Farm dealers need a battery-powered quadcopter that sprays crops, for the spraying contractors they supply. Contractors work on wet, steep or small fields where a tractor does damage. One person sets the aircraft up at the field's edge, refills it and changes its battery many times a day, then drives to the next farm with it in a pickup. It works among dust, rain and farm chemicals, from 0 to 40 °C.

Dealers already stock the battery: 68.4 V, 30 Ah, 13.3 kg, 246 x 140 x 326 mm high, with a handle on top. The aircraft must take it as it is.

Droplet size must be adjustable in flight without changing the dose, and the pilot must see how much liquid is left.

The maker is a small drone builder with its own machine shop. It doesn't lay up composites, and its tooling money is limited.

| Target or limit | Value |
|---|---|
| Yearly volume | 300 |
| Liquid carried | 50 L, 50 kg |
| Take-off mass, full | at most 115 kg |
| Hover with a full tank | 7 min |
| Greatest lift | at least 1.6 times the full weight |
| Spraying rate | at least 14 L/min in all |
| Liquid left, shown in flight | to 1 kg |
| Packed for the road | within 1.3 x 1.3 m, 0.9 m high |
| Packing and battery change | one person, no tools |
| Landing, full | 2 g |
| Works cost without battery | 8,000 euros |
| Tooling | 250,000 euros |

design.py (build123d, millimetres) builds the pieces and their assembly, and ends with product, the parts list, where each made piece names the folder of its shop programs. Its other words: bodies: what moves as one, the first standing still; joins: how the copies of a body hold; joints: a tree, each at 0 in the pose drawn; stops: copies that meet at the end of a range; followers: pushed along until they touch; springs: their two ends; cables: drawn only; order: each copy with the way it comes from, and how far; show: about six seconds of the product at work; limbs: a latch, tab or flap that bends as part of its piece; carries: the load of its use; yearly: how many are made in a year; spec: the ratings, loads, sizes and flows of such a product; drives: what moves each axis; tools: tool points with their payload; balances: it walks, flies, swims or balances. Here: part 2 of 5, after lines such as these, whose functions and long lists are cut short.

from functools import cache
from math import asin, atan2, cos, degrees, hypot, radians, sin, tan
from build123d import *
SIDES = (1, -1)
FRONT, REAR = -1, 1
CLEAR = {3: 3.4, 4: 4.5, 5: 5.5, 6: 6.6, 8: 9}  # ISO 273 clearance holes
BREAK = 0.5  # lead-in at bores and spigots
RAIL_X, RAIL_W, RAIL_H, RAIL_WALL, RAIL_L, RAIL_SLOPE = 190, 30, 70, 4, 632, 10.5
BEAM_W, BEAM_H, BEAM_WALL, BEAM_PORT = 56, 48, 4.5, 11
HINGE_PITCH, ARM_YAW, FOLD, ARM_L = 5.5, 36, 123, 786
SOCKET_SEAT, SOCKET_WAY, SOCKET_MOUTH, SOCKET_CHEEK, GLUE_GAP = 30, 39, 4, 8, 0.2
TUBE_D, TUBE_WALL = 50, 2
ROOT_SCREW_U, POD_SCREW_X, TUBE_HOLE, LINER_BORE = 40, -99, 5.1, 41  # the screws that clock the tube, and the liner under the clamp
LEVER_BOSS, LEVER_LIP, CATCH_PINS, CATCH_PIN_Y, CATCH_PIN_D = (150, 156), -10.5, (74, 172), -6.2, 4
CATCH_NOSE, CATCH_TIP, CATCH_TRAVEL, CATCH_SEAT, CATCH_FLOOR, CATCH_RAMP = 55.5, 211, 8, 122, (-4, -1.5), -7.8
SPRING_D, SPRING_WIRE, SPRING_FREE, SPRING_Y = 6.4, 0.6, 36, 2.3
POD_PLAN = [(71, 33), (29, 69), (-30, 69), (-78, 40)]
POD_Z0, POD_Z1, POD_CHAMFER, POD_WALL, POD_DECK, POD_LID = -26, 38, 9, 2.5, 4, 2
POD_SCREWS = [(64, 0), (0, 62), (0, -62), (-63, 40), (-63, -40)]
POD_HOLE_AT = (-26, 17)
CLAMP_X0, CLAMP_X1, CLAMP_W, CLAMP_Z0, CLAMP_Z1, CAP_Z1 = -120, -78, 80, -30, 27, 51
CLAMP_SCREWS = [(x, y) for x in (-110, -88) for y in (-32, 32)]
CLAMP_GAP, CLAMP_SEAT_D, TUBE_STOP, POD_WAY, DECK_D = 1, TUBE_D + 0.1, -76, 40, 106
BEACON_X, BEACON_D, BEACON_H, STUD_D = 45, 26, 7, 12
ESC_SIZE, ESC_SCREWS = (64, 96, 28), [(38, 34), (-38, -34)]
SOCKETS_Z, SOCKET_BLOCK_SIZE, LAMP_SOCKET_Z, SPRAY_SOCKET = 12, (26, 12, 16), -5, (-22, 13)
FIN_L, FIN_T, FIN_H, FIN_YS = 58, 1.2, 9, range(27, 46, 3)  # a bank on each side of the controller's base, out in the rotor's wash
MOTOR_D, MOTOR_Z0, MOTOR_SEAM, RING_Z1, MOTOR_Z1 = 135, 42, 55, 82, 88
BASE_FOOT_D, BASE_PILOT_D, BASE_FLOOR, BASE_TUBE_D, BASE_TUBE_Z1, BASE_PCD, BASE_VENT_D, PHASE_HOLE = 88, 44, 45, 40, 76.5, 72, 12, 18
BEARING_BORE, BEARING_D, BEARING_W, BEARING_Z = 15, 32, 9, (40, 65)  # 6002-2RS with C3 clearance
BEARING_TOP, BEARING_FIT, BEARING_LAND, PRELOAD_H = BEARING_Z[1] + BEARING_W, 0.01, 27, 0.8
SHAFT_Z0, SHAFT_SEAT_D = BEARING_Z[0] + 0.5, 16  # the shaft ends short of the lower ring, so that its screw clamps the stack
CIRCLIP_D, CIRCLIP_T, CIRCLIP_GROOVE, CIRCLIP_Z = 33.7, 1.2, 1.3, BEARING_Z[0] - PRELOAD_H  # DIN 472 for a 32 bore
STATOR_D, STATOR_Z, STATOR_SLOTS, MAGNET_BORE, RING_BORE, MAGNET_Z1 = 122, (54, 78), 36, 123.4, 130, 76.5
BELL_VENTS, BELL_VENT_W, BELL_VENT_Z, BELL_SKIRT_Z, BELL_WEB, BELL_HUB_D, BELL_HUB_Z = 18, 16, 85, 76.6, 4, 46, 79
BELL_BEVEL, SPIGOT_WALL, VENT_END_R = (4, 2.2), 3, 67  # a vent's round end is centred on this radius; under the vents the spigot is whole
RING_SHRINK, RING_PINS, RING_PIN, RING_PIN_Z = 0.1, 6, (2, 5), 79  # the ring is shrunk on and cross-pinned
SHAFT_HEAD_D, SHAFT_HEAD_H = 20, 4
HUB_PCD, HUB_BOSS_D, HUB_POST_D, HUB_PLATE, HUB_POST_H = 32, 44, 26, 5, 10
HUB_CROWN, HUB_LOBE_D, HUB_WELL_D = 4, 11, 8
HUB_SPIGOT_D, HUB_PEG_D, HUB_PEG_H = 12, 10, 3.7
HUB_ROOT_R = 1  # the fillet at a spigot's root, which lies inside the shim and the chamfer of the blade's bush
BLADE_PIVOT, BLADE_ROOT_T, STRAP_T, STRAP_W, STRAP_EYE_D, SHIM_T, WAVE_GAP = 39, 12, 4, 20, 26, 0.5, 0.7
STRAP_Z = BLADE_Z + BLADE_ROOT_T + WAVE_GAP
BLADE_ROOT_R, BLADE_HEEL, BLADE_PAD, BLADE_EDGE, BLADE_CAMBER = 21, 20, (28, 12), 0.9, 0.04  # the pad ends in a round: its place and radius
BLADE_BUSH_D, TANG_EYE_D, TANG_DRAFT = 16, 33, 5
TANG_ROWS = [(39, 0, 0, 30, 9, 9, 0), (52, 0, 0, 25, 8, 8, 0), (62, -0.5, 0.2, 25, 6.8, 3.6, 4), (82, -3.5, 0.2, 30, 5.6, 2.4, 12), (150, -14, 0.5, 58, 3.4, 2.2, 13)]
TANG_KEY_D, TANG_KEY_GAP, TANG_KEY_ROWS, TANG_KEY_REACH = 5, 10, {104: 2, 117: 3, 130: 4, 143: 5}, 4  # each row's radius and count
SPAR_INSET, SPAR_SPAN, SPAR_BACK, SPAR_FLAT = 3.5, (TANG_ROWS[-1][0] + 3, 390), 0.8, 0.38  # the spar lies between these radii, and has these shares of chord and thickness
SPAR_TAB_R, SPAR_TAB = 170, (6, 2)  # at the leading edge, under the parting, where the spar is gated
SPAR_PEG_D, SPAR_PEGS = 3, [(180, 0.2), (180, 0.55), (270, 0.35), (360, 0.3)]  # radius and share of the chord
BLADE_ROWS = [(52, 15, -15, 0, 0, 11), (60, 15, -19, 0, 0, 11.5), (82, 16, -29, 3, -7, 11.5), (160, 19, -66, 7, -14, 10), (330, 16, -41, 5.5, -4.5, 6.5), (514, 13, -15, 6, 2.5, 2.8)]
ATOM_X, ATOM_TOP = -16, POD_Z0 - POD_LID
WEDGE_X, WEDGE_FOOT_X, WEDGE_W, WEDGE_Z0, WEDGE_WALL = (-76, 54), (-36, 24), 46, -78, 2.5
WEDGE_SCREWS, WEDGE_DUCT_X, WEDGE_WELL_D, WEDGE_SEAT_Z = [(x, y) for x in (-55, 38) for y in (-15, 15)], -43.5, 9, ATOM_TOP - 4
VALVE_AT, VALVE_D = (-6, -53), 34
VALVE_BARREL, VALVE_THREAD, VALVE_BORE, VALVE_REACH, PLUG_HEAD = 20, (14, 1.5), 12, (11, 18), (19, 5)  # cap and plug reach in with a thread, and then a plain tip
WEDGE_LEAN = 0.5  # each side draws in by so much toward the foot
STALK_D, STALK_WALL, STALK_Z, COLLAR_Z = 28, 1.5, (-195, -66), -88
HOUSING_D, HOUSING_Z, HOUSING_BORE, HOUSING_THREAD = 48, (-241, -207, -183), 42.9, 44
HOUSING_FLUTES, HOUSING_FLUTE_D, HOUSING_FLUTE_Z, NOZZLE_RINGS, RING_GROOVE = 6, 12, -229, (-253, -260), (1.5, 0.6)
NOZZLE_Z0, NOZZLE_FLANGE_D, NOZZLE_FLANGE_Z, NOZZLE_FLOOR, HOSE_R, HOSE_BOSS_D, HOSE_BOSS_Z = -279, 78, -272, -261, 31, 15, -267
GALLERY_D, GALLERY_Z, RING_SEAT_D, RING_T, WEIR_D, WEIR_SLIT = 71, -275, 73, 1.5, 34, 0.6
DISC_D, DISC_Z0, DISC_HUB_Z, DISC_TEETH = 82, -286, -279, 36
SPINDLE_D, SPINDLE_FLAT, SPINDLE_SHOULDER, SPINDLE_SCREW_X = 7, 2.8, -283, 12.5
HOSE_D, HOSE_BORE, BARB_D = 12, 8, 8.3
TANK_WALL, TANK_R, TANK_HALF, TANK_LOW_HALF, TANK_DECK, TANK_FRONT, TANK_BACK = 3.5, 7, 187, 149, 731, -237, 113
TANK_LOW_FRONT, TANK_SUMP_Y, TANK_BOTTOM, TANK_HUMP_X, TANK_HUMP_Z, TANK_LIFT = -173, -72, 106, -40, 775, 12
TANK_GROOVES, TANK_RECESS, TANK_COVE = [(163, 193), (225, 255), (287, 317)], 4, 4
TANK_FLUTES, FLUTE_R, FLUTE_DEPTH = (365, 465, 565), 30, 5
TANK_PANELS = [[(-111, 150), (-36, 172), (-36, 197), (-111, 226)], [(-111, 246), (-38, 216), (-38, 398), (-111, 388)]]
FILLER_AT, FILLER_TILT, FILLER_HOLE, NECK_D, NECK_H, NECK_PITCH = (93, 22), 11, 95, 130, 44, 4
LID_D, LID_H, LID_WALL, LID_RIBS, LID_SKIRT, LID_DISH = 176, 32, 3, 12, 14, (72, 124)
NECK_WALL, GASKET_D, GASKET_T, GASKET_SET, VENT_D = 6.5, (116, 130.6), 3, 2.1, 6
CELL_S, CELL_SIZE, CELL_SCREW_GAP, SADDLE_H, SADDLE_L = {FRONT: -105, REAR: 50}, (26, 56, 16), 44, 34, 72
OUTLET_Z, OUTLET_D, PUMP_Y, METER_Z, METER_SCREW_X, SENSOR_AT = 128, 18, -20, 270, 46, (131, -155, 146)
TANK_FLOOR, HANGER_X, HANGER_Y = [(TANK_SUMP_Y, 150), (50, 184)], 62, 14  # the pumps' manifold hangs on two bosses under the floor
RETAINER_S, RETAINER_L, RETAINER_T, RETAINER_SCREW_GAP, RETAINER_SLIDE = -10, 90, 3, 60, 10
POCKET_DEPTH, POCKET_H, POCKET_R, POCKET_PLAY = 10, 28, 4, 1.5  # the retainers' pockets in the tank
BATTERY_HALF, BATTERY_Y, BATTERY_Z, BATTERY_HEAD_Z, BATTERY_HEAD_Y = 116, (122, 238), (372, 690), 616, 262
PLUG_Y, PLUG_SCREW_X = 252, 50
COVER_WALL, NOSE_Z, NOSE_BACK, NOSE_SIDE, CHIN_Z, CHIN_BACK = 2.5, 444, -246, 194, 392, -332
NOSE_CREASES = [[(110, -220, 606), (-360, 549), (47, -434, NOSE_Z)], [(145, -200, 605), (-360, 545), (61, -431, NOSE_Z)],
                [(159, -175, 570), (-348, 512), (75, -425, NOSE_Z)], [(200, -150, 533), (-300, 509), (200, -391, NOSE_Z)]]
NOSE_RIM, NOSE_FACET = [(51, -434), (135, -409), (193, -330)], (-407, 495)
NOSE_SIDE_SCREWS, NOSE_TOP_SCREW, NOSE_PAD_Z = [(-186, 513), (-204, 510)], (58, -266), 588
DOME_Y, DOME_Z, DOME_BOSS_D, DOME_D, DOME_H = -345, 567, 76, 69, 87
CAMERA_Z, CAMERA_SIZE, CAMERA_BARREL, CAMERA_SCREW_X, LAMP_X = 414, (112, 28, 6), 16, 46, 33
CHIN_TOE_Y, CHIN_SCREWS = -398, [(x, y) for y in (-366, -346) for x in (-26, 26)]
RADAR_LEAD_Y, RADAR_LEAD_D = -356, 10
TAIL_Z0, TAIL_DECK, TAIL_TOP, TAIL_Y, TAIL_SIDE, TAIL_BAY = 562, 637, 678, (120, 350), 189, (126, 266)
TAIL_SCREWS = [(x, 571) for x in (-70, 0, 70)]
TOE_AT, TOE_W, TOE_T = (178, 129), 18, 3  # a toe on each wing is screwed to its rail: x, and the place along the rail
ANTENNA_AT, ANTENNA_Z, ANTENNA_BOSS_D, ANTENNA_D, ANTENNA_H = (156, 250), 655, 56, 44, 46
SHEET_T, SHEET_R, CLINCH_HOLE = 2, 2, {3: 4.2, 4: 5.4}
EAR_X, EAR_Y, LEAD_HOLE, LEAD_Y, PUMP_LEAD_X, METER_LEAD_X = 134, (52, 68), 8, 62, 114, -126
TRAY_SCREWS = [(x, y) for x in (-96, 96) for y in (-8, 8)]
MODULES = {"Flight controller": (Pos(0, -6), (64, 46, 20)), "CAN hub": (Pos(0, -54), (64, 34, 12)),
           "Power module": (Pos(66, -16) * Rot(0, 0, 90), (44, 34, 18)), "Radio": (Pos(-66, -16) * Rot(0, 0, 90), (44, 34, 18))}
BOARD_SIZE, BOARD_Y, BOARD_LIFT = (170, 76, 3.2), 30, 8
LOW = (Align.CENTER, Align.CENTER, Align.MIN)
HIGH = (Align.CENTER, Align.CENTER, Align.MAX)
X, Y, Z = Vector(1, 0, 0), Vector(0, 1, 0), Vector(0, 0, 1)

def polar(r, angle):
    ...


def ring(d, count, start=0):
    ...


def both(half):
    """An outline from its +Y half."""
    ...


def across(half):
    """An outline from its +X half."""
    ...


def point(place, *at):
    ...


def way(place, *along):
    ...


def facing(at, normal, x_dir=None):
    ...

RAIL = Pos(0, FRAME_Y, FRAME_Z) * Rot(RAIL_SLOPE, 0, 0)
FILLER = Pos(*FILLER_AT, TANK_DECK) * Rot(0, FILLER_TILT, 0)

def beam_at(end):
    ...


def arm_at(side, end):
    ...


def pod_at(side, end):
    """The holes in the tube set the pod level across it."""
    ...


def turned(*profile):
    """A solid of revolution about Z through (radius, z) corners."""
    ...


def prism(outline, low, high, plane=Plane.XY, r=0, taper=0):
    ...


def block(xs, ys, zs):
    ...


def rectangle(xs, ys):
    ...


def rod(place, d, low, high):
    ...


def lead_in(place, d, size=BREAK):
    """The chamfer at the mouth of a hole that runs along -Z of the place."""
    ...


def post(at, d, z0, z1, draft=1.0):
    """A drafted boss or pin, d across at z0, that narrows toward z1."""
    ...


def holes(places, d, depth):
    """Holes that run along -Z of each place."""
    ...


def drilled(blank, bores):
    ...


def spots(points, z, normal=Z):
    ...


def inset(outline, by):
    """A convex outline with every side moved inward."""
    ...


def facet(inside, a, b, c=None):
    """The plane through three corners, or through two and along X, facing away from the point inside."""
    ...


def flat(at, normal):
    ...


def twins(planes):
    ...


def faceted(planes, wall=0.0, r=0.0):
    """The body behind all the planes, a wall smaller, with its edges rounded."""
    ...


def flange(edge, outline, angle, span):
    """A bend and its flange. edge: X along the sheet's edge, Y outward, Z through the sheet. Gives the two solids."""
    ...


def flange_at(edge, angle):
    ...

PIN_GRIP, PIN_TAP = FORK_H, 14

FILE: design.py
@cache
def make_catch_spring():
    with BuildPart() as spring:
        Cylinder(SPRING_D / 2, LEVER_BOSS[0] - CATCH_SEAT, align=LOW)
        Hole(SPRING_D / 2 - SPRING_WIRE)
    return spring.part


TUBE_L, LINER_L = ARM_L + TUBE_STOP - SOCKET_SEAT, TUBE_STOP - CLAMP_X0
TUBE_ROLL = degrees(asin(way(arm_at(1, FRONT), 0, 1, 0).dot(way(pod_at(1, FRONT), 0, 0, 1))))


@cache
def make_arm_tube():
    """Comes cut, chamfered and drilled. The cross hole at its tip clocks the pod; of the two holes at its root, one serves a left arm and one a right"""
    r, bore = TUBE_D / 2, TUBE_D / 2 - TUBE_WALL
    with BuildPart() as tube:
        add(turned((bore, 0), (r - BREAK, 0), (r, BREAK), (r, TUBE_L - BREAK), (r - BREAK, TUBE_L), (bore, TUBE_L)))
        add(rod(facing((0, 0, TUBE_L + POD_SCREW_X - TUBE_STOP), X), TUBE_HOLE, -TUBE_D, TUBE_D), mode=Mode.SUBTRACT)
        add([rod(facing((0, 0, ROOT_SCREW_U - SOCKET_SEAT), (*polar(1, k * (90 - TUBE_ROLL)), 0)), TUBE_HOLE, r / 2, TUBE_D) for k in SIDES], mode=Mode.SUBTRACT)
    return tube.part


def liner_profile():
    r, bore = TUBE_D / 2 - TUBE_WALL - 0.05, LINER_BORE / 2
    return [(bore, 0), (r - BREAK, 0), (r, BREAK), (r, LINER_L), (bore, LINER_L)]


def liner_hole():
    return facing((TUBE_D / 2 - TUBE_WALL, 0, POD_SCREW_X - CLAMP_X0), X)


@cache
def make_tube_liner():
    """Bonded into the tube's tip, where it bears the clamp"""
    return drilled(turned(*liner_profile()), holes([liner_hole()], TUBE_HOLE, TUBE_D))


# Motor pod

MOTOR_SCREWS, PHASE_AT = ring(BASE_PCD, 4, 45), (-BASE_PCD / 2 + 3, 0)


def pod_screw():
    """Its tip stands in the holes of tube and liner: it clocks the pod, and holds it if the clamp slackens"""
    return facing((POD_SCREW_X, 0, CLAMP_Z0), -Z)


def pod_side_holes():
    return [facing((POD_HOLE_AT[0], k * POD_PLAN[1][1], POD_HOLE_AT[1]), Y * k) for k in SIDES]


@cache
def make_pod():
    """An eight-sided housing for the motor controller, with the tube's clamp at -X."""
    plan, shoulder, half = both(POD_PLAN), POD_Z1 - POD_CHAMFER, CLAMP_W / 2
    room = inset(both(POD_PLAN[:-1] + [(TUBE_STOP + 2, POD_PLAN[-1][1] + 2.4)]), POD_WALL)
    with BuildPart() as pod:
        with BuildSketch(Plane.XY.offset(POD_Z0)) as outline:
            Polygon(*both([*POD_PLAN, (CLAMP_X0, half)]), align=None)
            fillet([v for v in outline.vertices() if abs(v.X - CLAMP_X1) < 0.01], 8.5)
        extrude(amount=shoulder - POD_Z0)
        add(block((CLAMP_X0, CLAMP_X1), (-half, half), (CLAMP_Z0, POD_Z0)))
        add(block((CLAMP_X0, CLAMP_X1), (-POD_WAY - half, POD_WAY + half), (CLAMP_Z1, shoulder)), mode=Mode.SUBTRACT)
        add([prism([(k * (half - 6), CLAMP_Z0), (k * (half + 1), CLAMP_Z0), (k * (half + 1), CLAMP_Z0 + 7)], CLAMP_X0, CLAMP_X1, Plane.YZ) for k in SIDES], mode=Mode.SUBTRACT)
        add(prism(plan, shoulder, POD_Z1, taper=45))
        with BuildSketch(Plane.XY.offset(POD_Z0)) as cavity:
            Polygon(*room, align=None)
            with Locations(*POD_SCREWS):
                Circle(6.5, mode=Mode.SUBTRACT)
            offset(amount=-8.5)
            offset(amount=8.5)
        extrude(amount=shoulder - 1 - POD_Z0, mode=Mode.SUBTRACT)
        add(rod(Pos(), DECK_D, 0, POD_Z1 - POD_DECK), mode=Mode.SUBTRACT)
        add(rod(facing((0, 0, 0), X), CLAMP_SEAT_D, CLAMP_X0, TUBE_STOP), mode=Mode.SUBTRACT)
        add(rod(facing((0, 0, 0), X), POD_WAY, TUBE_STOP, TUBE_STOP + 12), mode=Mode.SUBTRACT)
        add(block((CLAMP_X0, CLAMP_X1), (-CLAMP_SEAT_D / 2, CLAMP_SEAT_D / 2), (0, POD_Z1)), mode=Mode.SUBTRACT)
        add(holes(spots(CLAMP_SCREWS, CLAMP_Z1), 5, 16) + holes(spots(POD_SCREWS, POD_Z0, -Z), 4, 12) + holes(pod_side_holes(), 5, 4) + holes([pod_screw()], 5, 8), mode=Mode.SUBTRACT)
        add(holes(spots(MOTOR_SCREWS, POD_Z1), CLEAR[5], 6) + holes(spots([PHASE_AT], POD_Z1), PHASE_HOLE, 6) + holes(spots([(0, 0)], POD_Z1), BASE_PILOT_D, 6), mode=Mode.SUBTRACT)
    return pod.part


CAP_SEAT_Z, CAP_GROOVE = CAP_Z1 - 12, (-103, -95)


@cache
def make_clamp_cap():
    """Its tongue presses the lined tube into the pod's seat; the screws take 3 N m."""
    half, tongue, z0, x1 = CLAMP_W / 2, TUBE_D / 2 - 0.3, CLAMP_Z1 + CLAMP_GAP, CLAMP_X1 - 0.5
    with BuildPart() as cap:
        with BuildSketch(Plane.YZ.offset(CLAMP_X0)):
            Polygon(*across([(tongue, 12), (tongue, z0), (half, z0), (half, CAP_Z1 - 7), (half - 7, CAP_Z1)]), align=None)
            Circle(TUBE_D / 2, mode=Mode.SUBTRACT)
        extrude(amount=x1 - CLAMP_X0, dir=X)
        for span in ((-24, -8), (-5, 5), (8, 24)):
            add(prism(rectangle(span, (z0 + 2, CAP_Z1 - 5)), CLAMP_X0, CLAMP_X0 + 14, Plane.YZ, r=3.5), mode=Mode.SUBTRACT)
        add(block(CAP_GROOVE, (-half, half), (CAP_Z1 - 2, CAP_Z1)), mode=Mode.SUBTRACT)
        add(holes(spots(CLAMP_SCREWS, CAP_Z1), 10, CAP_Z1 - CAP_SEAT_Z) + holes(spots(CLAMP_SCREWS, CAP_Z1), CLEAR[5], CAP_Z1 - z0), mode=Mode.SUBTRACT)
    return cap.part


def lid_holes(atomizer):
    found = [(p, CLEAR[4]) for p in POD_SCREWS + ESC_SCREWS]
    return found + ([(p, CLINCH_HOLE[4]) for p in WEDGE_SCREWS] + [((WEDGE_DUCT_X, 0), 25), (SPRAY_SOCKET, 13)] if atomizer else [((BEACON_X, 0), STUD_D + 0.5)])


def lid_windows():
    """The controller's fins stand out through these."""
    return [rectangle((-FIN_L / 2 - 1, FIN_L / 2 + 1), sorted((k * (FIN_YS[0] - 1.5), k * (FIN_YS[-1] + 1.5)))) for k in SIDES]


def lid_outline():
    return inset(both(POD_PLAN), 0.5)


def pod_lid(atomizer):
    with BuildPart() as lid:
        with BuildSketch():
            Polygon(*lid_outline(), align=None)
            for window in lid_windows():
                Polygon(*window, align=None, mode=Mode.SUBTRACT)
            for at, d in lid_holes(atomizer):
                with Locations(at):
                    Circle(d / 2, mode=Mode.SUBTRACT)
        extrude(amount=POD_LID)
    return lid.part


@cache
def make_front_pod_lid():
    return pod_lid(False)


@cache
def make_rear_pod_lid():
    return pod_lid(True)


# Motor: an outrunner, whose bell carries the propeller

def base_profile():
    """The upper bearing slides up the wide bore and is pressed against the lip, which takes the thrust. The lower one floats on a wave spring."""
    slide, land = (BEARING_D + BEARING_FIT) / 2, BEARING_LAND / 2
    seat, tube, rim = (BEARING_D - BEARING_FIT) / 2, BASE_TUBE_D / 2, MOTOR_D / 2
    pilot, z_pilot = BASE_PILOT_D / 2 - 0.03, POD_Z1 - 3
    return [(slide + BREAK, z_pilot), (pilot - BREAK, z_pilot), (pilot, z_pilot + BREAK), (pilot, POD_Z1), (BASE_FOOT_D / 2, POD_Z1), (BASE_FOOT_D / 2, MOTOR_Z0), (rim, MOTOR_Z0), (rim, STATOR_Z[0]),
            (rim - 2, STATOR_Z[0]), (rim - 2, BASE_FLOOR), (tube + 3, BASE_FLOOR), (tube + 3, STATOR_Z[0]), (tube - 0.02, STATOR_Z[0]), (tube - 0.02, BASE_TUBE_Z1 - BREAK), (tube - BREAK, BASE_TUBE_Z1),
            (land, BASE_TUBE_Z1), (land, BEARING_TOP), (seat, BEARING_TOP), (seat, BEARING_Z[1]), (slide, BEARING_Z[1] - 1), (slide, z_pilot + BREAK)]


BASE_VENTS = ring(110, 12, 15)


@cache
def make_motor_base():
    with BuildPart() as base:
        add(turned(*base_profile()))
        add(rod(Pos(), CIRCLIP_D, CIRCLIP_Z - CIRCLIP_GROOVE, CIRCLIP_Z), mode=Mode.SUBTRACT)
        with Locations(*MOTOR_SCREWS):
            Hole(2.5)
        with Locations(PHASE_AT):
            Hole(PHASE_HOLE / 2)
        with Locations(*BASE_VENTS):
            Hole(BASE_VENT_D / 2)
    return base.part


SPACER_D, SPACER_BORE, SPACER_L = 20, BEARING_BORE + 0.1, BEARING_Z[1] - BEARING_Z[0] - BEARING_W


@cache
def make_bearing_spacer():
    """Lies between the inner rings, so that the shaft's screw clamps them and not the balls."""
    with BuildPart() as spacer:
        Cylinder(SPACER_D / 2, SPACER_L, align=LOW)
        Hole(SPACER_BORE / 2)
    return spacer.part


def shaft_profile():
    """The journals are k5, and pass freely through the bell on the way to its seat."""
    r, seat, head, top = (BEARING_BORE + BEARING_FIT / 2) / 2, SHAFT_SEAT_D / 2 + 0.02, SHAFT_HEAD_D / 2 - 0.02, MOTOR_Z1 + SHAFT_HEAD_H
    return [(0, SHAFT_Z0), (r - BREAK, SHAFT_Z0), (r, SHAFT_Z0 + 1), (r, BEARING_TOP + BREAK), (seat, BEARING_TOP + 2), (seat, MOTOR_Z1), (head, MOTOR_Z1), (head, top - BREAK), (head - BREAK, top), (0, top)]


@cache
def make_motor_shaft():
    with BuildPart() as shaft:
        add(turned(*shaft_profile()))
        add(rod(Pos(), 6, SHAFT_Z0, SHAFT_Z0 + PIN_TAP), mode=Mode.SUBTRACT)
    return shaft.part


def bell_profile():
    rim, spigot, bore, web = MOTOR_D / 2, (RING_BORE + RING_SHRINK) / 2, SHAFT_SEAT_D / 2, MOTOR_Z1 - BELL_WEB
    hollow = RING_BORE / 2 - SPIGOT_WALL
    return [(bore, BEARING_TOP), (10, BEARING_TOP), (10, BELL_HUB_Z), (BELL_HUB_D / 2, BELL_HUB_Z), (BELL_HUB_D / 2, web), (hollow, web), (hollow, BELL_SKIRT_Z), (spigot - 0.3, BELL_SKIRT_Z),
            (spigot, BELL_SKIRT_Z + BREAK), (spigot, RING_Z1), (rim, RING_Z1), (rim, MOTOR_Z1 - BELL_BEVEL[1]), (rim - BELL_BEVEL[0], MOTOR_Z1), (bore + BREAK, MOTOR_Z1), (bore, MOTOR_Z1 - BREAK)]


def ring_pins(d=MOTOR_D):
    """Each lies under a post between two vents."""
    return [facing((x, y, RING_PIN_Z), (x, y, 0), Z) for x, y in ring(d, RING_PINS, 180 / BELL_VENTS)]


HUB_SCREWS = ring(HUB_PCD, 4, 45)


@cache
def make_bell():
    with BuildPart() as bell:
        add(turned(*bell_profile()))
        with BuildSketch(Plane.XY.offset(RING_Z1)), PolarLocations(VENT_END_R + BELL_VENT_W / 2, BELL_VENTS):
            SlotCenterToCenter(BELL_VENT_W, BELL_VENT_W)
        extrude(amount=BELL_VENT_Z - RING_Z1, mode=Mode.SUBTRACT)
        add(holes(ring_pins(), RING_PIN[0], RING_PIN[1] + 1), mode=Mode.SUBTRACT)
        with Locations(*HUB_SCREWS):
            Hole(2)
    return bell.part


def rotor_ring_profile():
    bore, rim = RING_BORE / 2, MOTOR_D / 2
    return [(bore, MOTOR_SEAM), (rim, MOTOR_SEAM), (rim, RING_Z1), (bore + 0.3, RING_Z1), (bore, RING_Z1 - 0.3)]


@cache
def make_rotor_ring():
    """It goes on the bell at 150 C, with retaining compound, and stays tight down to -20 C. The pins alone bear the peak torque many times over."""
    return drilled(turned(*rotor_ring_profile()), holes(ring_pins(), RING_PIN[0], RING_PIN[1]))


@cache
def make_magnets():
    with BuildPart() as magnets:
        add(rod(Pos(), RING_BORE - 0.1, MOTOR_SEAM + 0.5, MAGNET_Z1))
        Hole(MAGNET_BORE / 2)
    return magnets.part


@cache
def make_stator():
    with BuildPart() as stator:
        with BuildSketch(Plane.XY.offset(STATOR_Z[0])):
            Circle(STATOR_D / 2)
            Circle(BASE_TUBE_D / 2 + 0.02, mode=Mode.SUBTRACT)
            with PolarLocations(STATOR_D / 2 - 6, STATOR_SLOTS):
                Rectangle(14, 2, mode=Mode.SUBTRACT)
            with PolarLocations(-PHASE_AT[0], 6, 30):
                Circle(9, mode=Mode.SUBTRACT)
        extrude(amount=STATOR_Z[1] - STATOR_Z[0])
    return stator.part


BLADE_PIVOTS = [(k * BLADE_PIVOT, 0) for k in SIDES]


@cache
def make_hub():
    """Each blade swings on a spigot, whose peg sits in the strap: post and strap share the blade's pull. The screws are sunk in the lobes of its crown."""
    with BuildPart() as hub:
        with BuildSketch(Plane.XY.offset(MOTOR_Z1)) as plan:
            SlotCenterToCenter(2 * BLADE_PIVOT, HUB_POST_D)
            Circle(HUB_BOSS_D / 2)
            fillet([v for v in plan.vertices() if abs(v.X) < HUB_BOSS_D / 2 and abs(abs(v.Y) - HUB_POST_D / 2) < 0.01], 8)
        extrude(amount=HUB_PLATE)
        with BuildSketch(Plane.XY.offset(MOTOR_Z1 + HUB_PLATE)) as crown:
            Circle(HUB_PCD / 2)
            with Locations(*HUB_SCREWS):
                Circle(HUB_LOBE_D / 2)
            fillet([v for v in crown.vertices() if abs(hypot(v.X, v.Y) - HUB_PCD / 2) < 0.01 and abs(v.Y) > 1], 4.5)
        extrude(amount=HUB_CROWN)
        add(holes(spots(HUB_SCREWS, MOTOR_Z1 + HUB_PLATE + HUB_CROWN), HUB_WELL_D, HUB_CROWN), mode=Mode.SUBTRACT)
        add([rod(Pos(*p), HUB_POST_D, MOTOR_Z1, MOTOR_Z1 + HUB_POST_H) for p in BLADE_PIVOTS])
        add([rod(Pos(*p), HUB_SPIGOT_D - 0.05, MOTOR_Z1, STRAP_Z) for p in BLADE_PIVOTS])
        fillet([wire.edge() for top in hub.faces().filter_by(Plane.XY).group_by(Axis.Z)[-2] for wire in top.inner_wires()], HUB_ROOT_R)
        peg, top = HUB_PEG_D / 2 - 0.015, STRAP_Z + HUB_PEG_H
        add([Pos(*p) * turned((0, STRAP_Z), (peg, STRAP_Z), (peg, top - BREAK), (peg - BREAK, top), (0, top)) for p in BLADE_PIVOTS])
        Hole(SHAFT_HEAD_D / 2)
        add(lead_in(facing((0, 0, MOTOR_Z1), -Z), SHAFT_HEAD_D), mode=Mode.SUBTRACT)
        with Locations(*HUB_SCREWS):
            Hole(CLEAR[4] / 2)
        with Locations(*BLADE_PIVOTS):
            Hole(3)
    return hub.part


@cache
def make_strap():
    with BuildPart() as strap:
        with BuildSketch() as plan:
            Rectangle(2 * BLADE_PIVOT, STRAP_W)
            with Locations(*BLADE_PIVOTS):
                Circle(STRAP_EYE_D / 2)
            fillet([v for v in plan.vertices() if abs(v.X) < BLADE_PIVOT and abs(abs(v.Y) - STRAP_W / 2) < 0.01], 12)
        extrude(amount=STRAP_T)
        with Locations(*BLADE_PIVOTS):
            Hole(HUB_PEG_D / 2)
    return strap.part


CHORD_SHARES = (0, 0.01, 0.04, 0.12, 0.3, 0.55, 0.8, 1)


def mean_line(row, s):
    """The point of a station's mean line at this share of the chord."""
    r, lead, trail, z_lead, z_trail, _ = row
    arch = BLADE_CAMBER * (lead - trail) if z_lead != z_trail else 0
    return Vector(r - BLADE_PIVOT, lead + s * (trail - lead), BLADE_ROOT_T / 2 + z_lead + s * (z_trail - z_lead) + 4 * s * (1 - s) * arch)


def camber(row):
    """Leading edge, crest and trailing edge of a station's mean line."""
    return [mean_line(row, s) for s in (0, 0.5, 1)]


def station(r, rows=BLADE_ROWS):
    """The row at any radius."""
    inner, outer = next((a, b) for a, b in zip(rows, rows[1:]) if r <= b[0])
    share = max(0, (r - inner[0]) / (outer[0] - inner[0]))
    return (r, *(a + share * (b - a) for a, b in zip(inner[1:], outer[1:])))


def aerofoil(row, front=0, back=1, thin=1):
    """A NACA four-digit section, with a land at each edge for the mould's parting; or the part of it between two shares of the chord, flattened."""
    half = lambda s: BLADE_EDGE / 2 + 5 * (row[-1] - BLADE_EDGE) * (0.2969 * s ** 0.5 - 0.126 * s - 0.3516 * s ** 2 + 0.2843 * s ** 3 - 0.1036 * s ** 4)
    shares = [front + s * (back - front) for s in CHORD_SHARES]
    upper, lower = ([mean_line(row, s) + Z * k * thin * half(s) for s in shares] for k in SIDES)
    skins = [Edge.make_spline(points, parameters=[s ** (1 if front else 0.6) for s in CHORD_SHARES]) for points in (upper, lower)]
    return Wire([skins[0], Edge.make_line(upper[-1], lower[-1]), skins[1], Edge.make_line(lower[0], upper[0])])

@cache
def blade_outside():
    """X runs out from the pivot; the leading edge is at +Y. The root's pad runs out into the aerofoil."""
    (tip, r), root, back = BLADE_PAD, BLADE_ROOT_R, BLADE_HEEL
    lean = degrees(asin((root - r) / tip))
    (x0, y0), (x1, y1) = polar(root, 90 - lean), polar(r, 90 - lean)
    heel, sections = (root ** 2 - back ** 2) ** 0.5, [aerofoil(row) for row in BLADE_ROWS]
    with BuildPart() as blade:
        add(Solid.make_loft(sections, ruled=True))
        with BuildSketch(Plane.XY.offset(BLADE_ROOT_T / 2)):
            with BuildLine():
                for k in SIDES:
                    ThreePointArc((-back, k * heel), (0, k * root), (x0, k * y0))
                    Line((x0, k * y0), (tip + x1, k * y1))
                ThreePointArc((tip + x1, y1), (tip + r, 0), (tip + x1, -y1))
                Line((-back, heel), (-back, -heel))
            make_face()
        half = extrude(amount=BLADE_ROOT_T / 2, taper=1)
        mirror(half, Plane.XY.offset(BLADE_ROOT_T / 2))
        Hole(BLADE_BUSH_D / 2)
    return blade.part


def tang_at(row):
    """The middle of a station of the tang: X runs across it, and Z out along the blade."""
    r, y, z, *_, pitch = row
    return facing((r - BLADE_PIVOT, y, BLADE_ROOT_T / 2 + z), X, (0, *polar(1, pitch)))


def tang_keys():
    return [tang_at(station(r, TANG_ROWS)) * facing(((k - (count - 1) / 2) * TANG_KEY_GAP, TANG_KEY_REACH, 0), Y) for r, count in TANG_KEY_ROWS.items() for k in range(count)]


def tang_flanks(row):
    """The centres of a station's two round flanks, across it: the front one first."""
    wide, front, back = row[3:6]
    return (wide - front) / 2, (back - wide) / 2


@cache
def tang_forging(stock=0.0):
    """An eye as thick as the root, with stock on both faces, and a tongue that widens and twists with the blade."""
    eye, middle, high = TANG_EYE_D / 2, BLADE_ROOT_T / 2, BLADE_ROOT_T / 2 + stock
    rim = eye - high * tan(radians(TANG_DRAFT))
    with BuildPart() as tang:
        for row in TANG_ROWS:
            (ahead, behind), front, back = tang_flanks(row), row[4] / 2, row[5] / 2
            lean = degrees(asin((front - back) / (ahead - behind)))
            with BuildSketch(Plane(tang_at(row))):
                with BuildLine():
                    nose, tail = CenterArc((ahead, 0), front, -90 - lean, 180 + 2 * lean), CenterArc((behind, 0), back, 90 + lean, 180 - 2 * lean)
                    Line(nose @ 1, tail @ 0)
                    Line(tail @ 1, nose @ 0)
                make_face()
        loft(ruled=True)
        add(turned((0, middle - high), (rim, middle - high), (eye, middle), (rim, middle + high), (0, middle + high)))
    return tang.part


@cache
def make_ccw_tang():
    """Carries the blade's pull, 5.5 kN in a hover and 9.9 at full speed, and its flapping to the bush. The nylon runs through its holes and wedges on its flanks"""
    with BuildPart() as tang:
        add(tang_forging())
        Hole(BLADE_BUSH_D / 2)
        add(holes(tang_keys(), TANG_KEY_D, 2 * TANG_KEY_REACH), mode=Mode.SUBTRACT)
    return tang.part


@cache
def blade_heart():
    """The spar, with its tab and pegs left long: they centre it in the blade's mould."""
    first, last = SPAR_SPAN
    rows = [station(first), *(row for row in BLADE_ROWS if first < row[0] < last), station(last)]
    sections = [aerofoil(row, SPAR_INSET / (row[1] - row[2]), SPAR_BACK, SPAR_FLAT) for row in rows]
    pegs = [facing(mean_line(station(r), s) + X * k * SPAR_PEG_D, Z * k) for r, s in SPAR_PEGS for k in SIDES]
    with BuildPart() as spar:
        add(Solid.make_loft(sections, ruled=True))
        with Locations(mean_line(station(SPAR_TAB_R), 0)):
            Box(SPAR_TAB[0], 4 * SPAR_INSET, SPAR_TAB[1], align=HIGH)
        with Locations(*pegs):
            Cylinder(SPAR_PEG_D / 2, BLADE_ROOT_T * 0.7, align=LOW)
    return spar.part


@cache
def make_ccw_spar():
    """The blade's first shot, of the same nylon. In one shot the thick middle would freeze round voids"""
    with BuildPart() as spar:
        add(blade_heart())
        add(blade_outside(), mode=Mode.INTERSECT)
    return spar.part


@cache
def make_ccw_blade():
    with BuildPart() as blade:
        add(blade_outside())
        add(blade_heart(), mode=Mode.SUBTRACT)
        add(make_ccw_tang(), mode=Mode.SUBTRACT)
    return blade.part


def other_hand(part):
    """Neighbouring rotors turn opposite ways, so two of them take mirrored blades, which look a little different from the others"""
    with BuildPart() as mirrored:
        add(mirror(part, Plane.XZ, mode=Mode.PRIVATE))
    return mirrored.part


@cache
def make_cw_tang():
    return other_hand(make_ccw_tang())


@cache
def make_cw_spar():
    return other_hand(make_ccw_spar())


@cache
def make_cw_blade():
    return other_hand(make_ccw_blade())


# Atomizer

def wedge_body(wall=0.0):
    inside, half = (ATOM_X, 0, ATOM_TOP - 10), WEDGE_W / 2
    slopes = [facet(inside, (a, 0, ATOM_TOP), (b, 0, WEDGE_Z0), (a, 1, ATOM_TOP)) for a, b in zip(WEDGE_X, WEDGE_FOOT_X)]
    sides = [facet(inside, (0, k * half, ATOM_TOP), (0, k * (half - WEDGE_LEAN), WEDGE_Z0)) for k in SIDES]
    return faceted([*slopes, *sides, flat((0, 0, WEDGE_Z0), -Z), flat((0, 0, ATOM_TOP + 2 * wall), Z)], wall)


def wedge_socket():
    return post((ATOM_X, 0), STALK_D + 0.6, COLLAR_Z, STALK_Z[1], 0.6)


def wedge_side(z):
    return WEDGE_W / 2 - WEDGE_LEAN * (ATOM_TOP - z) / (ATOM_TOP - WEDGE_Z0)


def valve_at(k, d=VALVE_D):
    """Where a head of this diameter seats on the bracket's side."""
    return facing((VALVE_AT[0], k * wedge_side(VALVE_AT[1] + d / 2), VALVE_AT[1]), Y * k, X)


def wedge_wells():
    """The bracket's screws go in from below."""
    return [post(p, WEDGE_WELL_D, WEDGE_Z0, WEDGE_SEAT_Z, 0.6) + rod(Pos(*p), CLEAR[4], WEDGE_SEAT_Z, ATOM_TOP) for p in WEDGE_SCREWS]


def wedge_blank():
    """A wedge under the pod that holds the stalk and the valve. It slides up over the valve once the hose is on that."""
    with BuildPart() as wedge:
        add(wedge_body())
        add(wedge_body(WEDGE_WALL), mode=Mode.SUBTRACT)
        add([post((ATOM_X, 0), STALK_D + 5.5, WEDGE_Z0 + 1, z) for z in (STALK_Z[1] + 2, COLLAR_Z)])
        add([post(p, WEDGE_WELL_D + 4.5, WEDGE_Z0, ATOM_TOP, 0.6) & wedge_body(1) & block((-99, 99), (-99, 99), (WEDGE_Z0, ATOM_TOP)) for p in WEDGE_SCREWS])
        add([wedge_socket(), rod(Pos(ATOM_X, 0), STALK_D - 5, WEDGE_Z0, STALK_Z[1] + 3), rod(Pos(ATOM_X + HOSE_R, 0), HOSE_D + 0.2, WEDGE_Z0, WEDGE_Z0 + 3)], mode=Mode.SUBTRACT)
        add(wedge_wells(), mode=Mode.SUBTRACT)
    return wedge.part


@cache
def make_atomizer_bracket():
    return drilled(wedge_blank(), [rod(valve_at(k), VALVE_THREAD[0] + 0.5, -4, 1) for k in SIDES])


@cache
def make_stalk():
    with BuildPart() as stalk:
        Cylinder(STALK_D / 2, STALK_Z[1] - STALK_Z[0], align=LOW)
        Hole(STALK_D / 2 - STALK_WALL)
    return stalk.part


THREAD_L = 8


def housing_profile():
    (z0, z1, z2), r, seat, thread, bore = HOUSING_Z, HOUSING_D / 2, STALK_D / 2 + 0.05, HOUSING_THREAD / 2, HOUSING_BORE / 2
    return [(thread, z0), (r, z0), (r, z1), (seat + 2, z2), (seat + BREAK, z2), (seat, z2 - BREAK), (seat, STALK_Z[0]), (seat - 2, STALK_Z[0]), (seat - 2, z1 - 2), (bore, z1 - 2), (bore, z0 + THREAD_L + 2), (thread, z0 + THREAD_L + 2)]


@cache
def make_atomizer_housing():
    """Its flutes give a grip to unscrew it."""
    return drilled(turned(*housing_profile()), [rod(Pos(*p), HOUSING_FLUTE_D, HOUSING_FLUTE_Z, HOUSING_Z[2]) for p in ring(HOUSING_D + HOUSING_FLUTE_D - 2, HOUSING_FLUTES, 30)])


def nozzle_profile():
    r, z1, thread, rim = HOUSING_D / 2, HOUSING_Z[0], HOUSING_THREAD / 2, NOZZLE_FLANGE_D / 2
    way, top = SPINDLE_D / 2 + 0.5, z1 + THREAD_L
    return [(RING_SEAT_D / 2, NOZZLE_Z0), (rim - BREAK, NOZZLE_Z0), (rim, NOZZLE_Z0 + BREAK), (rim, NOZZLE_FLANGE_Z), (r, NOZZLE_FLANGE_Z), (r, z1), (thread - 1, z1), (thread - 1, z1 + 2), (thread, z1 + 2),
            (thread, top - 0.8), (thread - 0.8, top), (18.5, top), (18.5, NOZZLE_FLOOR), (way, NOZZLE_FLOOR), (way, NOZZLE_FLOOR - 4), (WEIR_D / 2, NOZZLE_FLOOR - 4),
            (WEIR_D / 2, GALLERY_Z), (GALLERY_D / 2, GALLERY_Z), (GALLERY_D / 2, NOZZLE_Z0 + RING_T), (RING_SEAT_D / 2, NOZZLE_Z0 + RING_T)]


SPINDLE_SCREWS = [(0, k * SPINDLE_SCREW_X) for k in SIDES]


@cache
def make_nozzle_body():
    """Carries the motor; the liquid enters the gallery under its flange through the boss."""
    with BuildPart() as body:
        add(turned(*nozzle_profile()))
        add([turned(*rectangle((HOUSING_D / 2 - RING_GROOVE[1], HOUSING_D), (z, z + RING_GROOVE[0]))) for z in NOZZLE_RINGS], mode=Mode.SUBTRACT)
        with BuildSketch(Plane.XY.offset(NOZZLE_FLANGE_Z)) as boss:
            Circle(HOUSING_D / 2)
            SlotCenterPoint((HOSE_R / 2, 0), (HOSE_R, 0), HOSE_BOSS_D)
            fillet([v for v in boss.vertices() if abs(abs(v.Y) - HOSE_BOSS_D / 2) < 0.01 and v.X < HOSE_R - 1], 6.5)
            Circle(WEIR_D / 2, mode=Mode.SUBTRACT)
        extrude(amount=HOSE_BOSS_Z - NOZZLE_FLANGE_Z)
        add(holes(spots(SPINDLE_SCREWS, NOZZLE_FLOOR), CLEAR[3], 4) + holes(spots([(HOSE_R, 0)], HOSE_BOSS_Z), 8, HOSE_BOSS_Z - GALLERY_Z), mode=Mode.SUBTRACT)
    return body.part


def distributor_profile():
    r, bore, floor, crest = RING_SEAT_D / 2 - 0.05, WEIR_D / 2, NOZZLE_Z0 + RING_T, GALLERY_Z - WEIR_SLIT
    return [(bore, NOZZLE_Z0), (r, NOZZLE_Z0), (r, floor), (bore + 2, floor), (bore + 2, crest), (bore, crest)]


@cache
def make_distributor():
    """Closes the gallery: the liquid spills over its lip, all round, onto the middle of the disc"""
    return turned(*distributor_profile())


def flatted(play, z0, z1):
    """The spindle's end with its driving flat."""
    return rod(Pos(), SPINDLE_D + 2 * play, z0, z1) - block((SPINDLE_FLAT + play, SPINDLE_D), (-SPINDLE_D, SPINDLE_D), (z0, z1))


@cache
def make_spray_disc():
    r, top = DISC_D / 2, DISC_Z0 + 2
    with BuildPart() as disc:
        add(turned((2.6, DISC_Z0), (r, DISC_Z0), (r, top), (5.5, top), (5.4, DISC_HUB_Z), (2.6, DISC_HUB_Z)))
        add(flatted(0.06, SPINDLE_SHOULDER, DISC_HUB_Z), mode=Mode.SUBTRACT)
        with BuildSketch(Plane.XY.offset(top)), PolarLocations(r - 3.5, DISC_TEETH):
            Rectangle(5, 1.4)
        extrude(amount=3)
    return disc.part


# Tank

SHOULDER = RAIL * Pos(0, 0, RAIL_H / 2)


def mitre(a, b):
    """The plane through the edge of two planes that halves their angle."""
    edge = a.z_dir.cross(b.z_dir)
    at = (b.z_dir.cross(edge) * a.origin.dot(a.z_dir) + edge.cross(a.z_dir) * b.origin.dot(b.z_dir)) / edge.dot(edge)
    return flat(at, a.z_dir + b.z_dir)


def coves(sides, across_them):
    """Planes that ease the inside corners between walls and the face they stand on."""
    return [mitre(side, across_them).offset(TANK_COVE) for side in sides]


def tank_parts():
    """The planes of the tank's top with its seats on the load cells, of its belly, its sump and the hump beside the filler, and of the coves between them."""
    top, belly, under = (0, -50, 650), (0, -50, 300), (-80, -50, 740)
    brow, cheek, crown, ear, jaw = (101, -223, 702), (108, TANK_FRONT, 662), (158, -130, TANK_DECK), (TANK_HALF, -125, 714), (TANK_HALF, -165, 608)
    deck, back, waist, slope = flat(crown, Z), flat((0, TANK_BACK, 0), Y), flat((0, 0, 500), -Z), facet(top, brow, crown)
    upper = twins([flat(cheek, -Y), facet(top, brow, cheek), flat(ear, X), facet(top, cheek, jaw, (*jaw[:2], 0)), facet(top, cheek, ear, jaw),
                   facet(top, brow, crown, ear), facet(top, (172, 0, TANK_DECK), ear, (TANK_HALF, 0, ear[2])), facet(top, (TANK_HALF, 70, 0), (148, TANK_BACK, 0), (148, TANK_BACK, 1)), back])
    over_rail = lambda along, lift, *normal: flat(point(SHOULDER, 0, along, lift), way(RAIL, 0, *normal))
    s, z = CELL_S[FRONT], CELL_SIZE[2]
    ledge, seat, shelf = (over_rail(0, lift, 0, -1) for lift in (TANK_LIFT, z, z + SADDLE_H))
    riser = over_rail(CELL_S[REAR] - SADDLE_L / 2 - 3, 0, 1, 0)
    cheeks = twins([flat((TANK_LOW_HALF, 0, 0), X)])
    walls = twins([flat((0, TANK_LOW_FRONT, 0), -Y), flat(SENSOR_AT, (1, -1, 0))]) + cheeks
    haunches = twins([facet(belly, (TANK_LOW_HALF, 48, 0), (108, TANK_BACK, 0), (108, TANK_BACK, 1))])
    floor, step = facet(belly, *((0, y, z) for y, z in TANK_FLOOR)), flat((0, TANK_SUMP_Y, 0), Y)
    sump = twins([flat((0, 0, TANK_BOTTOM), -Z), flat((0, 0, 200), Z), facet(belly, (84, 0, TANK_BOTTOM), (TANK_LOW_HALF, 0, 122), (84, 1, TANK_BOTTOM))]) + walls
    flanks = [flat((TANK_HUMP_X, 0, 0), X), flat((0, -126, 0), -Y)]
    hump = [flat((0, 0, TANK_HUMP_Z), Z), flat((0, 0, 700), -Z), facet(under, (-124, 0, TANK_HUMP_Z), (-170, 0, 735), (-124, 1, TANK_HUMP_Z)), facet(under, (0, 12, TANK_HUMP_Z), (0, 80, 734))]
    undersides = [[shelf], [seat, riser], [ledge, over_rail(s - 11, z, 1, -1)], [ledge, riser, over_rail(s + 11, z, -1, -1)], [seat, *coves([riser], shelf)],
                  [waist, *coves(walls + haunches, shelf)], [waist, *coves(walls, ledge), *coves(cheeks, riser)]]
    return [*([*upper, deck, slope, *planes] for planes in undersides), [*walls, *haunches, back, floor, flat((0, 0, 660), Z)], [*sump, step], [*sump, *coves([step], floor)],
            [*hump, *flanks, flat((-170, 0, 0), -X), flat((0, 84, 0), Y)], upper + hump + coves(flanks, deck)]


def tank_dents():
    """Stiffening grooves in the front, round flutes in the back, and in the sides panels and the retainers' pockets."""
    deep, y, x = TANK_RECESS, TANK_LOW_FRONT, TANK_LOW_HALF
    grooves = [prism([(y - 6, z0 - 6), (y + deep, z0 + deep), (y + deep, z1 - deep), (y - 6, z1 + 6)], -200, 200, Plane.YZ) for z0, z1 in TANK_GROOVES]
    grooves += [rod(facing((0, TANK_BACK + FLUTE_R - FLUTE_DEPTH, z), X, Y), 2 * FLUTE_R, -200, 200) for z in TANK_FLUTES]
    half, low = RETAINER_L / 2 + 2 * POCKET_PLAY, -RAIL_H / 2 - RETAINER_T - POCKET_PLAY
    pocket = rectangle((RETAINER_S - half, RETAINER_S + half), (low, low + POCKET_H))
    grooves += [RAIL * offset(prism(inset(pocket, POCKET_R - 1), k * (x + 1), k * (x - POCKET_DEPTH + POCKET_R), Plane.YZ, taper=8), POCKET_R) for k in SIDES]
    return grooves + [prism(inset(panel, -1), k * (x + 1), k * (x - deep), Plane.YZ, taper=45) for k in SIDES for panel in TANK_PANELS]


@cache
def tank_core():
    """The tank with sharp edges, a corner radius smaller."""
    with BuildPart() as core:
        for planes in tank_parts():
            add(faceted(planes, TANK_R))
    return core.part


@cache
def tank_body(wall=0.0):
    dents = [offset(dent, wall) if wall else dent for dent in tank_dents()]
    with BuildPart() as body:
        add(tank_core())
        offset(amount=TANK_R - wall)
        add(dents, mode=Mode.SUBTRACT)
    return body.part


OUTLET = facing((0, TANK_SUMP_Y, OUTLET_Z), Y)


def tank_openings():
    return [(Pos(*FILLER_AT, TANK_DECK), FILLER_HOLE), (OUTLET, OUTLET_D)]


@cache
def make_tank():
    outside, inside = tank_body(), tank_body(TANK_WALL)
    with BuildPart() as tank:
        add(outside)
        add(inside, mode=Mode.SUBTRACT)
        add([rod(p, d, -TANK_WALL - 1, 1) for p, d in tank_openings()], mode=Mode.SUBTRACT)
    return tank.part


DECK = FILLER.inverse() * Pos(*FILLER_AT, TANK_DECK)
NECK_THREAD_Z, NECK_FOOT, THREAD_RELIEF = NECK_H - LID_SKIRT - 1, -14, 1.5 * NECK_PITCH


def neck_profile():
    r, bore, root, relief = NECK_D / 2, NECK_D / 2 - NECK_WALL, NECK_D / 2 - 2.6, NECK_THREAD_Z - THREAD_RELIEF
    return [(bore, NECK_H), (r - 2.5, NECK_H), (r, NECK_H - 2.5), (r, NECK_THREAD_Z), (root, NECK_THREAD_Z), (root, relief), (r, relief), (r, NECK_FOOT), (bore, NECK_FOOT)]


@cache
def make_filler_neck():
    """It leans off the tank's parting line, so it is turned from pipe and hot-plate welded on, in a fixture that centres on the filler's hole"""
    with BuildPart() as neck:
        add(turned(*neck_profile()))
        split(bisect_by=Plane(DECK), keep=Keep.TOP)
    return neck.part


LID_TOP = GASKET_SET + 4


def filler_cap(bore, draft=0.0):
    """Z = 0 is the neck's rim. The hole in the middle takes the tank's vent valve."""
    r, bottom, skirt = LID_D / 2 - 2, LID_TOP - LID_H, NECK_D / 2 + LID_WALL
    with BuildPart() as cap:
        add(turned((VENT_D / 2, LID_TOP), (r - 1.6, LID_TOP), (r - 0.6, LID_TOP - 1), (r, bottom), (r - LID_WALL, bottom), (r - LID_WALL - 0.6, GASKET_SET), (skirt, GASKET_SET),
                   (skirt - 0.4, -LID_SKIRT), (bore / 2, -LID_SKIRT), (bore / 2 - draft, GASKET_SET), (VENT_D / 2, GASKET_SET)))
        add([Rot(0, 0, 360 * k / LID_RIBS) * prism(rectangle((r - 2, r + 2), (-9, 9)), bottom, LID_TOP - 1.5, taper=1.2) for k in range(LID_RIBS)])
        with BuildSketch(Plane.XY.offset(LID_TOP)):
            Circle(LID_DISH[1] / 2)
            Circle(LID_DISH[0] / 2, mode=Mode.SUBTRACT)
            with PolarLocations(sum(LID_DISH) / 4, 6, 20):
                Rectangle(LID_DISH[1] / 2, 3, mode=Mode.SUBTRACT)
        extrude(amount=-1.5, mode=Mode.SUBTRACT)
    return cap.part


@cache
def make_filler_cap():
    return filler_cap(NECK_D)


@cache
def make_cap_gasket():
    with BuildPart() as gasket:
        Cylinder(GASKET_D[1] / 2, GASKET_T, align=LOW)
        Hole(GASKET_D[0] / 2)
    return gasket.part


# Covers

def crease(back, mid, tip, wall, side, shift):
    """A closed section under one crease of the nose."""
    a, c = Vector(back), Vector(tip)
    b = a + (c - a) * ((mid[0] - a.Y) / (c.Y - a.Y))
    centre = Edge.make_three_point_arc(a, (b.X, b.Y, mid[1]), c).arc_center
    c = centre + (c - centre).rotate(Axis((0, 0, 0), (a - centre).cross(c - centre)), 3)
    arc = [p + (centre - p).normalized() * wall - X * shift for p in (a, Vector(b.X, b.Y, mid[1]), c)]
    a, b, c = (Vector(side * p.X, p.Y, p.Z) for p in arc)
    foot = Vector(a.X, a.Y, c.Z)
    return Wire([Edge.make_three_point_arc(a, b, c), Edge.make_line(c, foot), Edge.make_line(foot, a)])


@cache
def nose_body(wall=0.0):
    inside, (toe, cheek, heel) = (0, -330, 470), ((x, y, NOSE_Z) for x, y in NOSE_RIM)
    sections = [crease(*c, wall, side, wall * 0.55 * (k in (1, 2))) for side in (-1, 1) for k, c in list(enumerate(NOSE_CREASES))[::side]]
    trims = twins([facet(inside, (0, toe[1] + 0.3, NOSE_Z), (0, *NOSE_FACET)), facet(inside, cheek, heel, (NOSE_SIDE - 5, -331, 490)), flat((NOSE_SIDE, 0, NOSE_Z), (1, 0, tan(radians(1))))])
    with BuildPart() as body:
        add(Solid.make_loft(sections, ruled=True))
        for plane in trims:
            split(bisect_by=plane.offset(-wall), keep=Keep.BOTTOM)
        add(post((0, DOME_Y), DOME_BOSS_D + 7 + 2 * wall, 640, DOME_Z - wall, 1), mode=Mode.SUBTRACT)
        add(post((0, DOME_Y), DOME_BOSS_D + 4 - 2 * wall, 500, DOME_Z - wall, 1))
    return body.part


def nose_arches():
    """Room for the front forks and the rails."""
    arch = [(CHIN_BACK, 400), (CHIN_BACK, 512), (-215, 502), (-140, 502), (-140, 400)]
    return [prism(arch, k * (RAIL_X - 0.8), k * 220, Plane.YZ) for k in SIDES]


DOME_SCREWS = [(x, DOME_Y + y) for x, y in ring(44, 3, 90)]


def nose_side_screws():
    return [facing((k * (NOSE_SIDE - (z - NOSE_Z) * tan(radians(1))), y, z), X * k) for k in SIDES for y, z in NOSE_SIDE_SCREWS]


NOSE_TOP_SCREWS, NOSE_SEAT_Z = [(k * NOSE_TOP_SCREW[0], NOSE_TOP_SCREW[1]) for k in SIDES], NOSE_PAD_Z + 6


def nose_blank():
    tank_side = across([(112, NOSE_BACK), (205, -161), (205, -100)])
    with BuildPart() as nose:
        add(nose_body())
        add(nose_body(COVER_WALL), mode=Mode.SUBTRACT)
        add([post(p, 12, 605, NOSE_PAD_Z, 2) & nose_body(1) for p in NOSE_TOP_SCREWS])
        split(bisect_by=Plane.XY.offset(NOSE_Z), keep=Keep.TOP)
        add([prism(tank_side, 400, 700), *nose_arches()], mode=Mode.SUBTRACT)
        add([post(p, 8.6, 605, NOSE_SEAT_Z, 2) for p in NOSE_TOP_SCREWS] + holes(spots(NOSE_TOP_SCREWS, 600), CLEAR[4], 14), mode=Mode.SUBTRACT)
        add(holes(spots(DOME_SCREWS, DOME_Z), CLEAR[3], 4) + holes(spots([(0, DOME_Y)], DOME_Z), 14, 4), mode=Mode.SUBTRACT)
    return nose.part


@cache
def make_nose_cover():
    return drilled(nose_blank(), [rod(p, CLEAR[4], -4, 1) for p in nose_side_screws()])


CHIN_DRAFT = 1
CHIN_FLOOR = Pos(0, CHIN_TOE_Y, CHIN_Z) * Rot(-CHIN_DRAFT, 0, 0) * Pos(0, -CHIN_TOE_Y, 0)
CHIN_RAKE = Vector(0, NOSE_RIM[0][1] - CHIN_TOE_Y, NOSE_Z - CHIN_Z)
CAMERA = facing(Vector(0, CHIN_TOE_Y, CHIN_Z) + CHIN_RAKE * ((CAMERA_Z - CHIN_Z) / CHIN_RAKE.Z), X.cross(CHIN_RAKE), X)


@cache
def chin_body(wall=0.0):
    inside, (toe, cheek, heel) = (0, -350, 420), ((x, y, NOSE_Z) for x, y in NOSE_RIM)
    corner = (187, -357, CHIN_Z)
    planes = twins([facet(inside, toe, (0, CHIN_TOE_Y, CHIN_Z)), facet(inside, (58, toe[1], NOSE_Z), cheek, (62, CHIN_TOE_Y, CHIN_Z)), facet(inside, cheek, heel, corner),
                    facet(inside, heel, corner, (197, -320, 400)), flat(point(CHIN_FLOOR, 0, 0, 0), way(CHIN_FLOOR, 0, 0, -1))])
    return faceted([*planes, flat((0, 0, NOSE_Z + 2 * wall), Z), flat((0, CHIN_BACK + 2 * wall, 0), Y)], wall)


def chin_holes():
    found = [(CHIN_FLOOR * facing((x, y, 0), -Z), CLEAR[4]) for x, y in CHIN_SCREWS] + [(CHIN_FLOOR * facing((0, RADAR_LEAD_Y, 0), -Z), RADAR_LEAD_D)]
    return found + [(CAMERA, CAMERA_BARREL + 0.5)] + [(CAMERA * Pos(k * CAMERA_SCREW_X, 0), CLEAR[3]) for k in SIDES]


def chin_blank():
    with BuildPart() as chin:
        add(chin_body())
        add(chin_body(COVER_WALL), mode=Mode.SUBTRACT)
    return chin.part


@cache
def make_chin_cover():
    return drilled(chin_blank(), [rod(p, d, -COVER_WALL - 0.1, 1) for p, d in chin_holes()])


TAIL_DRAFT = 1
TAIL_BACK = facing((0, TAIL_Y[1], TAIL_Z0), way(Rot(TAIL_DRAFT, 0, 0), 0, 1, 0), X)
ANTENNAS = [(k * ANTENNA_AT[0], ANTENNA_AT[1]) for k in SIDES]


@cache
def tail_body(wall=0.0):
    inside, lean, floor = (0, 280, 600), tan(radians(TAIL_DRAFT)), flat((0, 0, TAIL_Z0 - 20), -Z)
    deck = twins([floor, Plane(TAIL_BACK), flat((0, 0, TAIL_DECK), Z), flat((TAIL_SIDE, 0, 575), (1, 0, lean)), flat((0, TAIL_Y[0], 575), (0, -1, lean)), flat((TAIL_SIDE, 322, TAIL_Z0), (1, 1, 2 * lean)),
                  facet(inside, (164, 0, TAIL_DECK), (TAIL_SIDE, 0, 620), (164, 1, TAIL_DECK)), facet(inside, (0, 205, TAIL_DECK), (0, TAIL_Y[0], 600)),
                  facet(inside, (164, 205, TAIL_DECK), (TAIL_SIDE, 205, 620), (164, TAIL_Y[0], 600))])
    hump = twins([floor, flat((0, 0, TAIL_TOP), Z), flat((0, TAIL_Y[1] - 3, TAIL_DECK), (0, 1, 3 * lean)), facet(inside, (116, 0, TAIL_TOP), (132, 0, TAIL_DECK), (116, 1, TAIL_TOP)),
                  facet(inside, (0, 276, TAIL_TOP), (0, 246, TAIL_DECK)), facet(inside, (0, 336, TAIL_TOP), (0, 348, 666)), flat((0, 0, 620), -Z)])
    half, y = TAIL_BAY[0] + wall, TAIL_BAY[1] + wall
    with BuildPart() as body:
        add(faceted(deck, wall))
        add(faceted(hump, wall))
        add([post(p, ANTENNA_BOSS_D + 1 - 2 * wall, 615, ANTENNA_Z - wall, 1) for p in ANTENNAS])
        add(prism(rectangle((-half - 1, half + 1), (60, y + 1)), 700, 530, taper=0.8), mode=Mode.SUBTRACT)
        add(prism(rectangle((-57 - wall, 57 + wall), (302 - wall, 318 + wall)), TAIL_TOP + 1, TAIL_TOP - 2 - wall, taper=10), mode=Mode.SUBTRACT)
    return body.part


def tail_under():
    """What lies under the rear cover's rim: the rails and the beam, and the skirt behind them."""
    a, b = point(SHOULDER, 0, 50, 0), point(SHOULDER, 0, 324, 0)
    return prism([(a.Y, a.Z), (b.Y, b.Z), (b.Y + 4, TAIL_Z0), (400, TAIL_Z0), (400, 500), (a.Y, 500)], -260, 260, Plane.YZ)


def tail_notch():
    """Lets the battery's leads in."""
    return prism(across([(48, 560), (44, BATTERY_HEAD_Z)]), 12 - TAIL_BAY[1], -6 - TAIL_BAY[1], Plane.XZ)


def tail_screws():
    return [TAIL_BACK * Pos(x, TAIL_Z0 - z) for x, z in TAIL_SCREWS]


def toe_screws(lift=TOE_T):
    return [SHOULDER * Pos(k * TOE_AT[0], TOE_AT[1], lift) for k in SIDES]


def tail_toes():
    """They stand out ahead of the wings, and lie on the rails."""
    plans = [rectangle((p.position.X - TOE_W / 2, p.position.X + TOE_W / 2), (p.position.Y - 7, TAIL_Y[0] + 6)) for p in toe_screws()]
    return [prism(plan, TAIL_Z0, TAIL_DECK, r=4) & SHOULDER * block((-RAIL_X, RAIL_X), (0, RAIL_L), (-1, TOE_T)) for plan in plans]


def tail_blank():
    with BuildPart() as tail:
        add([tail_body(), *tail_toes()])
        add(tail_body(COVER_WALL), mode=Mode.SUBTRACT)
        add([tail_under(), tail_notch()], mode=Mode.SUBTRACT)
        add(holes(spots(ANTENNAS, ANTENNA_Z), STUD_D + 0.5, 4), mode=Mode.SUBTRACT)
    return tail.part


@cache
def make_rear_cover():
    return drilled(tail_blank(), [rod(p, CLEAR[4], -4, 1) for p in tail_screws() + toe_screws()])


# Trays and brackets. A sheet is its flat base and its flanges: (edge, outline, angle, span, the flanges on it)

def bent_sheet(base, flanges, bores):
    with BuildPart() as sheet:
        add(prism(base, 0, SHEET_T))
        todo = [(Pos(), f) for f in flanges]
        for parent, (edge, outline, angle, span, children) in todo:
            add(flange(parent * edge, outline, angle, span))
            todo += [(flange_at(parent * edge, angle), f) for f in children]
        add([rod(p, d, -SHEET_T - 0.1, 0.1) for p, d in bores], mode=Mode.SUBTRACT)
    return sheet.part


def reach_to(place, angle, z, plane):
    """How far along its Y a sheet runs before the bend, so that its flange's face at z lies in the plane."""
    gap = (point(place * flange_at(Pos(), angle), 0, 0, z) - plane.origin).dot(plane.z_dir)
    return -gap / way(place, 0, 1, 0).dot(plane.z_dir)


def tray_at(end):
    return beam_at(end) * Pos(0, 0, BEAM_H / 2)


def module_screws(name):
    place, size = MODULES[name]
    return [place * Pos(k * (size[0] / 2 + 4), 0, SHEET_T) for k in SIDES]


def front_tray():
    """Carries the avionics; its back wall closes the nose and holds the cover."""
    edge, angle, own = Pos(0, 30), 90 + HINGE_PITCH, tray_at(FRONT).inverse()
    high = reach_to(tray_at(FRONT) * flange_at(edge, angle), 90, 0, Plane.XY.offset(NOSE_PAD_Z))
    lip = (Pos(0, high), rectangle((-72, 72), (0, 17)), 90, (-72, 72), [])
    wall = (edge, across([(108, 0), (108, high - 20), (72, high)]), angle, (-108, 108), [lip])
    bores = [(p, CLEAR[4]) for p in spots(TRAY_SCREWS, SHEET_T)] + [(p, CLINCH_HOLE[3]) for name in MODULES for p in module_screws(name)]
    return across([(108, 30), (108, -24), (58, -86)]), [wall], bores + [(own * p, CLINCH_HOLE[4]) for p in spots(NOSE_TOP_SCREWS, NOSE_PAD_Z)]


BOARD = Pos(0, BOARD_Y, SHEET_T + BOARD_LIFT)
PLUG_SCREWS = [(k * PLUG_SCREW_X, -20) for k in SIDES]
LEAD_HOLES = [(x, LEAD_Y) for x in (PUMP_LEAD_X, -PUMP_LEAD_X, METER_LEAD_X)]
